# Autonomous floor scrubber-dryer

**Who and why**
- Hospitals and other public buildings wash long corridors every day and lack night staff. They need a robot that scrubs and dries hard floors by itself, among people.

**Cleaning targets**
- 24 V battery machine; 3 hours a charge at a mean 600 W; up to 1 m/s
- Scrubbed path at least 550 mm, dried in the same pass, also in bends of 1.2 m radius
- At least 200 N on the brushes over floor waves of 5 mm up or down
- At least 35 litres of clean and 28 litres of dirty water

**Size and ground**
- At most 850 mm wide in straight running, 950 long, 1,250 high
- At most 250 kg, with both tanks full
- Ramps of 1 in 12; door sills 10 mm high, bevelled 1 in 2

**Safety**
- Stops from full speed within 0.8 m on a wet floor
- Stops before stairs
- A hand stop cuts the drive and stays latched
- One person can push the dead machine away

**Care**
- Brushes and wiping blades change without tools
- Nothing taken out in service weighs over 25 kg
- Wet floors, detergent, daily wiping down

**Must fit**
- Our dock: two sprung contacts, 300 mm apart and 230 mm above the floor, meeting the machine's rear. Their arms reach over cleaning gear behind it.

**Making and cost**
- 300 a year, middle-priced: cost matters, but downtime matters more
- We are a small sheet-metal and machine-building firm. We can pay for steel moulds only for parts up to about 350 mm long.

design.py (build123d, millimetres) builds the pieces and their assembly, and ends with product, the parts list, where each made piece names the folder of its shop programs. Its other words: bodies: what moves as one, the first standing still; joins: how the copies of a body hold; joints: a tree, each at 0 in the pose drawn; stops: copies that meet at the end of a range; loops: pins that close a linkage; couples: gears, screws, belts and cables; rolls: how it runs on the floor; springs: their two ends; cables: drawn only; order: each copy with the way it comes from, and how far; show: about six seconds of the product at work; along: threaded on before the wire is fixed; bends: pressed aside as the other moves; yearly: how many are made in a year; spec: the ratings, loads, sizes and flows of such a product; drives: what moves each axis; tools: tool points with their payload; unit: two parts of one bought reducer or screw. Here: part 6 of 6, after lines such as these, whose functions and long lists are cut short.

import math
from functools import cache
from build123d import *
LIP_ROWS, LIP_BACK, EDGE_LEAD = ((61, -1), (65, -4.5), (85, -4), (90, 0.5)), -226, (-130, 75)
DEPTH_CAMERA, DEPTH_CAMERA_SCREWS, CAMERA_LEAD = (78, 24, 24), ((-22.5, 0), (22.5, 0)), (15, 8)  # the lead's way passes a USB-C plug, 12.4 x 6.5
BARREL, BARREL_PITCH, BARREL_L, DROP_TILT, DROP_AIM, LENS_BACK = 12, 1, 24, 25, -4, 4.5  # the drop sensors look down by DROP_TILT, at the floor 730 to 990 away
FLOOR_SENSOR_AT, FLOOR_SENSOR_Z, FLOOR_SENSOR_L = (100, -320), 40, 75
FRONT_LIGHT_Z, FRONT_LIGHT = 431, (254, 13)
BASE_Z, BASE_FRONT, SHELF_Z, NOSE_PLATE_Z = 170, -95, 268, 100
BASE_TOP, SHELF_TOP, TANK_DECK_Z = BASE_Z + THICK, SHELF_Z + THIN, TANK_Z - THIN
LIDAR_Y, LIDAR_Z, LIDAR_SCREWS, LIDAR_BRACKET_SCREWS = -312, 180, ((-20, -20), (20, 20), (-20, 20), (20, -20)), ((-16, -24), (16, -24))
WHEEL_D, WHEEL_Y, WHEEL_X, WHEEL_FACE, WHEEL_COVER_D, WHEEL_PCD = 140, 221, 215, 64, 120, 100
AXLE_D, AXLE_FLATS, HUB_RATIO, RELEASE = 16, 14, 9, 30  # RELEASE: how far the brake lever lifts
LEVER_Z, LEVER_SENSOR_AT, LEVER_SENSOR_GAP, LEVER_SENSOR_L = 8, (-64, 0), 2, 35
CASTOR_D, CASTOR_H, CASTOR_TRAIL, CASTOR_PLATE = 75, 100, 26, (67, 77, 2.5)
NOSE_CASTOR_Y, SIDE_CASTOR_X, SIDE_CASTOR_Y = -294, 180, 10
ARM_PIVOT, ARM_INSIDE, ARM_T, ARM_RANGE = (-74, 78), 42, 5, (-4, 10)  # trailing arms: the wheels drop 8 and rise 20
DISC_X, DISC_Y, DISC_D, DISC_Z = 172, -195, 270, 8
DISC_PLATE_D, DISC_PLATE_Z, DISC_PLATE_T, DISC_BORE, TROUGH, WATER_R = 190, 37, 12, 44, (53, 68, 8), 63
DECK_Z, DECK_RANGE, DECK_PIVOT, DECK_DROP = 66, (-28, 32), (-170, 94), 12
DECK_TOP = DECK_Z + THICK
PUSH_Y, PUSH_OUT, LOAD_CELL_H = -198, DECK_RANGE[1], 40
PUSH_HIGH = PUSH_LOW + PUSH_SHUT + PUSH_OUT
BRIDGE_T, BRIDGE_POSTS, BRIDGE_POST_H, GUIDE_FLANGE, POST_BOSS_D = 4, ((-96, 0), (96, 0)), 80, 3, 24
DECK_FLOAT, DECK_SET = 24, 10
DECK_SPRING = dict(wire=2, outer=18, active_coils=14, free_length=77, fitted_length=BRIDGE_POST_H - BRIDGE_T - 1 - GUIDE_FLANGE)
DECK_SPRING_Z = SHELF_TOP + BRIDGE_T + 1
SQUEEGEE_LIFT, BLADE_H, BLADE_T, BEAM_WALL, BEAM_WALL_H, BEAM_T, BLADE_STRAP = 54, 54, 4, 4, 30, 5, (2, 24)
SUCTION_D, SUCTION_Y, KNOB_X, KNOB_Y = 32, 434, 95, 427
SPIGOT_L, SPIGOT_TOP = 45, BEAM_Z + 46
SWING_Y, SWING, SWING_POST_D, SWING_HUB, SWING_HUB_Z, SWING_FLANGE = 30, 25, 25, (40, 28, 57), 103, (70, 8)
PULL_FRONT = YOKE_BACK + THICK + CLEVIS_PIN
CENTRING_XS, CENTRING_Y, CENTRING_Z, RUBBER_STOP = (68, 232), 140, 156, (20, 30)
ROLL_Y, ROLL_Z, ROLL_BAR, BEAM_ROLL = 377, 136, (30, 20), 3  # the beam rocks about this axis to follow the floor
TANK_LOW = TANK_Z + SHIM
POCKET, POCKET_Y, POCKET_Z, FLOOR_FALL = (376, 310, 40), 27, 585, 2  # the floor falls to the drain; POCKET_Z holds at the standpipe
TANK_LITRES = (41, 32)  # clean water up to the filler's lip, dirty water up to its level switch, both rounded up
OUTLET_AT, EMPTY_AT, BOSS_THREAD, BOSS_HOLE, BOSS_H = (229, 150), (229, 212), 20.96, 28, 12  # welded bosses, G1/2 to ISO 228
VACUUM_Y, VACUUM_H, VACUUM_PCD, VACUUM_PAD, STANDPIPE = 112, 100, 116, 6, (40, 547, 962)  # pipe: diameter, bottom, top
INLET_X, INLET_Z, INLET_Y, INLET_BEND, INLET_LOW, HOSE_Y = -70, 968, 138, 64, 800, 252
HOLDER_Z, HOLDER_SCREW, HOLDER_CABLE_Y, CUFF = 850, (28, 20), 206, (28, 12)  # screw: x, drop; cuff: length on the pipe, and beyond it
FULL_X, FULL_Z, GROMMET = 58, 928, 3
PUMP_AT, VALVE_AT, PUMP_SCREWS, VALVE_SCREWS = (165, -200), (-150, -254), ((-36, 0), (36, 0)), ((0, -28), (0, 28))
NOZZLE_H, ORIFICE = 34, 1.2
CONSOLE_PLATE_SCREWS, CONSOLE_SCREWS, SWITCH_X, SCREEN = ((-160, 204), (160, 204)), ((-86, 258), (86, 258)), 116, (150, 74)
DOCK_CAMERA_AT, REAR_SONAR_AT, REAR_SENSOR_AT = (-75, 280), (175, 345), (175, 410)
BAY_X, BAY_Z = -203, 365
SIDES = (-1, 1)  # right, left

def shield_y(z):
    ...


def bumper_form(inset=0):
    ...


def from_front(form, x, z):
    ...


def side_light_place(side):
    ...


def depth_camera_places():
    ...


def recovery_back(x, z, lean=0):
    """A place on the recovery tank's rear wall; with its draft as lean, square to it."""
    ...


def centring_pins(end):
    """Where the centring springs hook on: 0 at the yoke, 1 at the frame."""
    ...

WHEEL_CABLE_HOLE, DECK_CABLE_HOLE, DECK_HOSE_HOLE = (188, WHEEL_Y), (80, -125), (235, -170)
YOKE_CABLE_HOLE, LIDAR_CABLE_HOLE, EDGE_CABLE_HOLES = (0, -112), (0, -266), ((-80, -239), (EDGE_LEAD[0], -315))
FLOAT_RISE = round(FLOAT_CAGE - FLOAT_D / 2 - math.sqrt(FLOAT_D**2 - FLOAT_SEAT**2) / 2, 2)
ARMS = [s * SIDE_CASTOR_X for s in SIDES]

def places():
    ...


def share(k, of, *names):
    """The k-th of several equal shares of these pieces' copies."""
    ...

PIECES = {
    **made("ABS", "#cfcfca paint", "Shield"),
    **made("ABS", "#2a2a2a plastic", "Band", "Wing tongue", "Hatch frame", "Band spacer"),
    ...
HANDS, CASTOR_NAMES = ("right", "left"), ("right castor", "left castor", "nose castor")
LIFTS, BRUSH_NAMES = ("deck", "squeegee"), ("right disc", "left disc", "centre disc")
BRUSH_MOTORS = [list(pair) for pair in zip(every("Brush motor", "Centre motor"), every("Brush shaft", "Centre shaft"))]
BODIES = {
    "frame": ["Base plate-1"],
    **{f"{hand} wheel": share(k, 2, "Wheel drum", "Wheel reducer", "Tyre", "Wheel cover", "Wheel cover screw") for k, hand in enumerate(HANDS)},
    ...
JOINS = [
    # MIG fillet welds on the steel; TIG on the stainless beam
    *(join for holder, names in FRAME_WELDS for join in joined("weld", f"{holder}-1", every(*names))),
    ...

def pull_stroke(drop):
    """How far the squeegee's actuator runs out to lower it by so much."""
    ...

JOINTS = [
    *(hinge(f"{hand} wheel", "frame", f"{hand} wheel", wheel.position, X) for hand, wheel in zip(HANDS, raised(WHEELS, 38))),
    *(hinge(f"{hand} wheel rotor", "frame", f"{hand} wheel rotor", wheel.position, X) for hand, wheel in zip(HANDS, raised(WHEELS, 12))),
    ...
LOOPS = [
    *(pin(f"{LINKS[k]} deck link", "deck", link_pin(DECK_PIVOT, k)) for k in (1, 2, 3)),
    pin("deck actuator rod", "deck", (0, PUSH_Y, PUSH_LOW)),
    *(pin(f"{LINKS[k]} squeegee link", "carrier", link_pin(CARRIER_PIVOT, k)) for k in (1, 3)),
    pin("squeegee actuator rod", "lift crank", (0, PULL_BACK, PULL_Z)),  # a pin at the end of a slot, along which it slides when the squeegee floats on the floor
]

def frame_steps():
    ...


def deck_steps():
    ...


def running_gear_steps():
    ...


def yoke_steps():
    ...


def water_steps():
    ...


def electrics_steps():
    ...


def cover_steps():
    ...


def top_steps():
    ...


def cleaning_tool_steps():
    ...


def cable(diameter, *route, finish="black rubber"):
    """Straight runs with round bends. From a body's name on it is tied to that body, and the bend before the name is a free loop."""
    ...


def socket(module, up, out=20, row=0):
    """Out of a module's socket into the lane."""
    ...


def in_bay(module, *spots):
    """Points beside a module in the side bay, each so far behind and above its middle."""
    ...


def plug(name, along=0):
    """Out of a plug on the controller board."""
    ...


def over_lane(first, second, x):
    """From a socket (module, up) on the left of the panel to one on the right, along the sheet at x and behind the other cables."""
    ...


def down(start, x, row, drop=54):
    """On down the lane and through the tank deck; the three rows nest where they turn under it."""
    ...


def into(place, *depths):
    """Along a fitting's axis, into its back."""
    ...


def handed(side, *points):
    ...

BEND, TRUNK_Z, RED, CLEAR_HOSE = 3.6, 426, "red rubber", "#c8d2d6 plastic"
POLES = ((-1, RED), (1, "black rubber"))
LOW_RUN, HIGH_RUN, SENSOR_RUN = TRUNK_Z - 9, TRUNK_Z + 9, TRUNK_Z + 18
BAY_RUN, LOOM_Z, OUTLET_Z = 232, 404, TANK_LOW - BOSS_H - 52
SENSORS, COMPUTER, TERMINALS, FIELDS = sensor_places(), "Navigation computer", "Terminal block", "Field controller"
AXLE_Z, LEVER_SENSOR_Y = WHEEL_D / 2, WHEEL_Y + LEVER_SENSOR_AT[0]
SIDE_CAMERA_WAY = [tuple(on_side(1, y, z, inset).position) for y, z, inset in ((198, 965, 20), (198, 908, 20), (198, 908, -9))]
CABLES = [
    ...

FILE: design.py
    # motors
    *(cable(7, *down(socket("Wheel drive", 6 * s, 35 + 7 * s), 10 * s - 4, 0), *handed(s, (26, -160, TRUNK_Z), (WHEEL_CABLE_HOLE[0], 40, TRUNK_Z), *((WHEEL_CABLE_HOLE[0], WHEEL_Y + 2, z) for z in (TRUNK_Z, 152)),
            (172, 168, 118), (165, 168, AXLE_Z), (164, WHEEL_Y, AXLE_Z), (WHEEL_X - 20, WHEEL_Y, AXLE_Z))) for s in SIDES),
    *(cable(7, *down(socket("Brush drive", 6 * s, 37 + 6 * s), 36 * s, 0, 200), *handed(s, (*DECK_CABLE_HOLE, TRUNK_Z), (*DECK_CABLE_HOLE, 170)), "deck", (s * 133.5, -139.5, 170)) for s in SIDES),
    cable(5, *down(socket("Brush drive", 18, 57), 15, 0, 200), (15, -150, TRUNK_Z), *((3, YOKE_CABLE_HOLE[1], z) for z in (TRUNK_Z, 248)), (44, -130, 200), "deck", (16, -107, 150), (16, -107, DECK_TOP + 48)),
    *(cable(4, *in_bay("Fuse block", (8 + 3 * s, 60), (8 + 3 * s, 79)), (-44.8, VACUUM_Y + 3 * s, BAY_Z + 79), finish=finish) for s, finish in POLES),
    cable(3, *down(plug("vacuum"), -5, 0), (-5, VACUUM_Y - 45, TRUNK_Z)),
    cable(5, *down(plug("deck lift"), -8, -1), (-8, -150, LOW_RUN), (-8, -135, 340), "deck actuator case", (-8, -155, PUSH_HIGH), (-8, -155, PUSH_HIGH - 14)),
    cable(5, *down(plug("squeegee lift"), 0, -1), *((-3, YOKE_CABLE_HOLE[1], z) for z in (LOW_RUN, 163)), (-3, -20, 163), (-3, -20, 84), (0, SWING_Y, 48),
          "squeegee actuator case", (0, 85, 88), (0, PULL_FRONT + 14, 88)),
    cable(4, *down(plug("pump"), 38, -1), (PUMP_AT[0], -185, LOW_RUN + 20), (PUMP_AT[0], -185, SHELF_TOP + 62)),
    cable(4, *down(plug("valve"), -38, -1), (VALVE_AT[0] + 18, VALVE_AT[1], 372), (VALVE_AT[0] + 18, VALVE_AT[1], SHELF_TOP + 66)),
    # inputs and lights
    cable(3, *down(plug("load cell"), 7, -1), (14, -262, 356), "bridge", (0, PUSH_Y - 30, 356), (0, PUSH_Y - 14, 356)),
    cable(3, *down(plug("levels", 1.5), 38, 1), (150, -60, HIGH_RUN), (170, 190, HIGH_RUN), (196, EMPTY_AT[1] - 14, 412), (*EMPTY_AT, 412), (*EMPTY_AT, TANK_LOW - BOSS_H - 10)),
    cable(3, *down(plug("levels", -1.5), 20, 1), (103, -10, HIGH_RUN), (103, 215, HIGH_RUN), (95, 245, HIGH_RUN), (95, 245, 500), *((FULL_X, HOLDER_CABLE_Y, z) for z in (640, FULL_Z)), *into(recovery_back(FULL_X, FULL_Z), -14)),
    cable(3, *down(plug("lights"), 13, -1), (13, -290, FRONT_LIGHT_Z), (13, shield_y(FRONT_LIGHT_Z) + 5, FRONT_LIGHT_Z)),
    *(cable(3, *plug("lights", 5 * s), *handed(s, (160, -243, 715), (224, -175, 760), (230, -110, 780), (230, -78, 790)), *into(side_light_place(s) * Pos(0, -90), 2)) for s in SIDES),
    # stop circuit and console
    *(cable(4, *down(start, 28 * s, 1), *handed(s, (112, -15, HIGH_RUN), (112, 215, HIGH_RUN), (104, 250, HIGH_RUN), (104, 250, 500), (SWITCH_X, 230, 600), (SWITCH_X, 224, 1000), (SWITCH_X, 224, 1022)))
      for s, start in zip(SIDES, (socket(TERMINALS, 6), socket("Safety relay", 12)))),
    cable(3, *down(socket(FIELDS, 6, 16, -1), 24, 0), *((4, LIDAR_CABLE_HOLE[1], z) for z in (330, LIDAR_Z + 12)), (4, LIDAR_Y + 26, LIDAR_Z + 12)),
    cable(3, *down(socket("Safety relay", -2), -26, -1), (*EDGE_CABLE_HOLES[0], 330), (*EDGE_CABLE_HOLES[0], 190), (*EDGE_CABLE_HOLES[1], 145), (*EDGE_CABLE_HOLES[1], EDGE_LEAD[1]), from_front(bumper_form(), *EDGE_LEAD)[0]),
    cable(4, *down(socket(COMPUTER, -41), -20, 1), (-103, -10, HIGH_RUN), (-103, 215, HIGH_RUN), (-95, 245, HIGH_RUN), (-95, 245, 500), (-60, HOLDER_CABLE_Y, 570), (0, HOLDER_CABLE_Y, 660), (0, HOLDER_CABLE_Y, 890), (0, 229, 980), (0, 229, 1035)),
    cable(4, *over_lane(("Safety relay", 4), ("Wheel drive", 10), 0)),
    cable(4, *over_lane((FIELDS, 0), ("Wheel drive", -32), 0)),
    cable(3, *over_lane(("Safety relay", 15), (COMPUTER, -20), 12)),
    cable(3, *over_lane((FIELDS, 17), (COMPUTER, -28), -12)),
    # the field controller's sensors
    cable(3, *down(socket(FIELDS, 12, 20, -1), 19, -1), *into(SENSORS["Nose range sensor"][0], 60, BARREL_L)),
    *(cable(3, *down(socket(FIELDS, 9 - 9 * s, 37 - 23 * s, -1), 32 * s, -1), (s * 60, -282, 372), (s * 170, -282, 372), *into(place, 40, BARREL_L)) for s, place in zip(SIDES, SENSORS["Corner range sensor"])),
    *(cable(3, *down(socket(FIELDS, 8 - 3 * s, 42 - 12 * s), 13 * s, 1), *handed(s, (70, -100, SENSOR_RUN), (124, 0, SENSOR_RUN), (REAR_SENSOR_AT[0], 240, SENSOR_RUN)), *into(place, 44, BARREL_L))
      for s, place in zip(SIDES, SENSORS["Rear range sensor"])),
    *(cable(3, *down(socket(FIELDS, -4 - 3 * s, 42 - 7 * s), 7 * s, 1), *handed(s, (62, -100, SENSOR_RUN - 4), (140, 30, SENSOR_RUN - 4), *((WHEEL_CABLE_HOLE[0], WHEEL_Y - 4, z) for z in (400, 158)),
            (173, LEVER_SENSOR_Y, 120), (173, LEVER_SENSOR_Y, AXLE_Z)), *into(place, LEVER_SENSOR_L)) for s, place in zip(SIDES, places()["Lever sensor"])),
    *(cable(3, *down(socket(FIELDS, -14 + 2 * s, 36 - 22 * s, -1), x, row), *handed(s, *((76, EDGE_CABLE_HOLES[0][1], z) for z in (330, 190)), (*FLOOR_SENSOR_AT, 145)), *into(place, FLOOR_SENSOR_L))
      for s, (x, row), place in zip(SIDES, ((-20, -1), (29, 0)), SENSORS["Floor sensor"])),
    # the computer's sensors
    cable(4, *down(socket(COMPUTER, -35, 25), -14, -1), (*LIDAR_CABLE_HOLE, 340), (*LIDAR_CABLE_HOLE, LIDAR_Z + 12), (0, LIDAR_Y + 26, LIDAR_Z + 12)),
    *(cable(3, *socket(COMPUTER, -12 + 2 * s, 16), (-26, -256, 800), (s * 60, -256, 700), *into(place, 45, 16)) for s, place in zip(SIDES, SENSORS["Ultrasonic sensor"])),
    *(cable(4, *socket(COMPUTER, up, 42), *into(place, 50, DEPTH_CAMERA[2])) for up, place in zip((-3, 10), depth_camera_places())),
    cable(3, *socket(COMPUTER, 30, 42), *into(SENSORS["Colour camera"][0], 45, 16)),
    cable(3, *socket(COMPUTER, 36, 42), *into(SENSORS["Antenna dome"][0], 90, 16)),
    *(cable(3, *down(socket(COMPUTER, 2 + 4 * k, 14 + 4 * k), 4 * k - 28, 0), (4 * k - 28, -150, 410 - 4 * k), (x, 0, 400), (x, 284, 400), *into(place * Pos(0, 36), 30), *into(place, 30, 16))
      for k, (x, place) in enumerate(zip((-105, -130, 130), SENSORS["Docking camera"] + SENSORS["Rear ultrasonic sensor"]))),
    *(cable(3, *socket(COMPUTER, 44 - 2 * s), (-22, -210, 965), *handed(s, (165, -210, 965), (216, -168, 975), (226, -100, 990), (234, -30, 1014), (236, 95, 1014), *SIDE_CAMERA_WAY)) for s in SIDES),
    # clean water: tank, pump, valve, discs
    cable(11, (OUTLET_AT[0], OUTLET_AT[1] - 36, OUTLET_Z), (OUTLET_AT[0], 0, OUTLET_Z), (OUTLET_AT[0], -190, 410), (PUMP_AT[0], VALVE_AT[1], 410), (PUMP_AT[0], VALVE_AT[1], 354), finish=CLEAR_HOSE),
    cable(11, *((x, VALVE_AT[1], z) for x, z in ((119, 308), (80, 308), (-60, 290), (-96, 290))), finish=CLEAR_HOSE),
    *(cable(11, (x, VALVE_AT[1], 320), (x, VALVE_AT[1], 388), *round_nose, *handed(s, (*DECK_HOSE_HOLE, 388), (*DECK_HOSE_HOLE, 248), (240, -105, 190)), "deck",
            *handed(s, *((DISC_X + WATER_R, DISC_Y, DECK_TOP + NOZZLE_H + up) for up in (26, 0))), finish=CLEAR_HOSE)
      for s, x, round_nose in ((-1, -178, ()), (1, -160, ((-70, -300, 388), (150, -300, 388), (228, -240, 388))))),
    # dirty water: squeegee to recovery tank; 785 between the cuffs, which are at most 755 apart, swung to a stop in a dip of the floor
    cable(38, (INLET_X, HOSE_Y, INLET_LOW - CUFF[1]), (INLET_X, HOSE_Y, 740), (-50, 302, 665), (118, 450, 552), "squeegee", (122, 465, 430), (0, SUCTION_Y, 205), (0, SUCTION_Y, SPIGOT_TOP + CUFF[1])),
]

product = {
    "name": "Autonomous floor scrubber-dryer robot",
    "yearly": 300,
    "pieces": PIECES,
    "bodies": BODIES,
    "joins": JOINS,
    "joints": JOINTS,
    "loops": LOOPS,
    "couples": [{"follows": f"{hand} wheel rotor", "drive": f"{hand} wheel", "ratio": HUB_RATIO, "between": share(k, 2, "Wheel rotor", "Wheel reducer"), "unit": True} for k, hand in enumerate(HANDS)],
    "stops": [
        *({"joint": f"{hand} castor arm", "at": angle, "between": [f"Arm cheek-{3 * k + 1}", stop]} for k, hand in enumerate(HANDS) for angle, stop in zip(ARM_RANGE, (f"Arm stop-{k + 1}", "Base plate-1"))),
        {"joint": "deck float", "at": 0, "between": ["Bridge-1", "Shelf-1"]},
        {"joint": "deck float", "at": DECK_FLOAT, "between": ["Bridge bush-1", "Spring guide-1"]},
        *({"joint": "squeegee roll", "at": -side * BEAM_ROLL, "between": ["Carrier plate-1", f"Carrier cheek-{k + 1}"]} for k, side in enumerate(SIDES)),
        *({"joint": "squeegee swing", "at": -side * SWING, "between": share(k, 2, "Yoke cheek", "Stop channel")} for k, side in enumerate(SIDES)),
        {"joint": "lid", "at": 90, "between": ["Hinge lid leaf-1", "Hinge fixed leaf-1"]},
    ],
    "bends": [share(k, 2, "Swing stop", "Yoke cheek") for k in range(2)],
    "springs": [
        *({"copy": f"Castor spring-{k + 1}", "from": ["frame", [x, SIDE_CASTOR_Y, BASE_Z]], "to": [f"{HANDS[k]} castor arm", [x, SIDE_CASTOR_Y, CASTOR_H + ARM_T]]} for k, x in enumerate(ARMS)),
        *({"copy": f"Centring spring-{k + 1}", "from": ["frame", [*centring_pins(1)[k], CENTRING_Z]], "to": ["yoke", [*centring_pins(0)[k], CENTRING_Z]]} for k in range(2)),
        *({"copy": f"Deck spring-{k + 1}", "from": ["frame", [x, PUSH_Y, DECK_SPRING_Z + DECK_SPRING["fitted_length"]]], "to": ["bridge", [x, PUSH_Y, DECK_SPRING_Z]]} for k, (x, _) in enumerate(BRIDGE_POSTS)),
    ],
    "drives": [
        *({"joint": f"{hand} wheel", "by": share(k, 2, "Wheel stator", "Wheel drum"), "rated": 15, "peak": 23, "speed": 820, "brake": True} for k, hand in enumerate(HANDS)),
        *({"joint": name, "by": motor, "rated": torque, "peak": 2 * torque, "speed": speed} for name, motor, torque, speed in zip(BRUSH_NAMES, BRUSH_MOTORS, (6, 6, 1.2), (1080, 1080, 1800))),
        # The board limits the lifts to 2 A, which sets their peak. They hold by self-locking screws, not by brakes
        *({"joint": f"{name} lift", "by": BODIES[f"{name} actuator case"] + BODIES[f"{name} actuator rod"], "rated": 500, "peak": 650, "speed": 10, "brake": True} for name in LIFTS),
    ],
    "rolls": {"along": [0, -1, 0], "wheels": [*([f"{hand} wheel", f"Tyre-{k + 1}"] for k, hand in enumerate(HANDS)), *([f"{name} wheel", f"Castor wheel-{k + 1}"] for k, name in enumerate(CASTOR_NAMES))]},
    "tools": [{"on": "Clean tank-1", "at": [0, 0, POCKET_Z], "payload_kg": sum(TANK_LITRES)}],  # refilled without being drained
    "cables": CABLES,
    "order": frame_steps() + running_gear_steps() + deck_steps() + yoke_steps() + water_steps() + electrics_steps() + cover_steps() + top_steps() + cleaning_tool_steps(),
    "show": [
        {"move": {"deck lift": DECK_RANGE[1], "deck float": 0, "lid": 80}, "seconds": 1},
        {"move": {"deck lift": -DISC_Z, "deck float": 0, "squeegee lift": pull_stroke(SQUEEGEE_LIFT), "lid": 0}, "seconds": 1},
        {"move": {"deck lift": -DISC_Z - DECK_SET, "deck float": DECK_SET}, "seconds": 0.3},
        {"light": True, "move": {"roll": 300, "right disc": 720, "left disc": -720, "centre disc": 1200, "squeegee swing": 18}, "seconds": 1.3, "steady": True},
        {"move": {"roll": 600, "right disc": 1440, "left disc": -1440, "centre disc": 2400, "squeegee swing": -18}, "seconds": 1.3, "steady": True},
        {"move": {"roll": 750, "right disc": 1800, "left disc": -1800, "centre disc": 3000, "squeegee swing": 0}, "seconds": 0.7, "steady": True},
        {"move": {"deck lift": 0, "deck float": 0, "squeegee lift": 0}, "seconds": 0.8},
    ],
    "spec": {
        "size": [746, 860, 1100],
        "grams": 150000,
        "volts": 24,
        "watts": 600,
        "run_hours": 3,
        "flows": [{"of": "air", "bar": 0.17, "in": [INLET_X, HOSE_Y, INLET_LOW + 5], "out": [0, VACUUM_Y, STANDPIPE[1] + 5], "open": {"float": 0}, "shut": {"float": FLOAT_RISE}, "bore": 25}],
    },
}
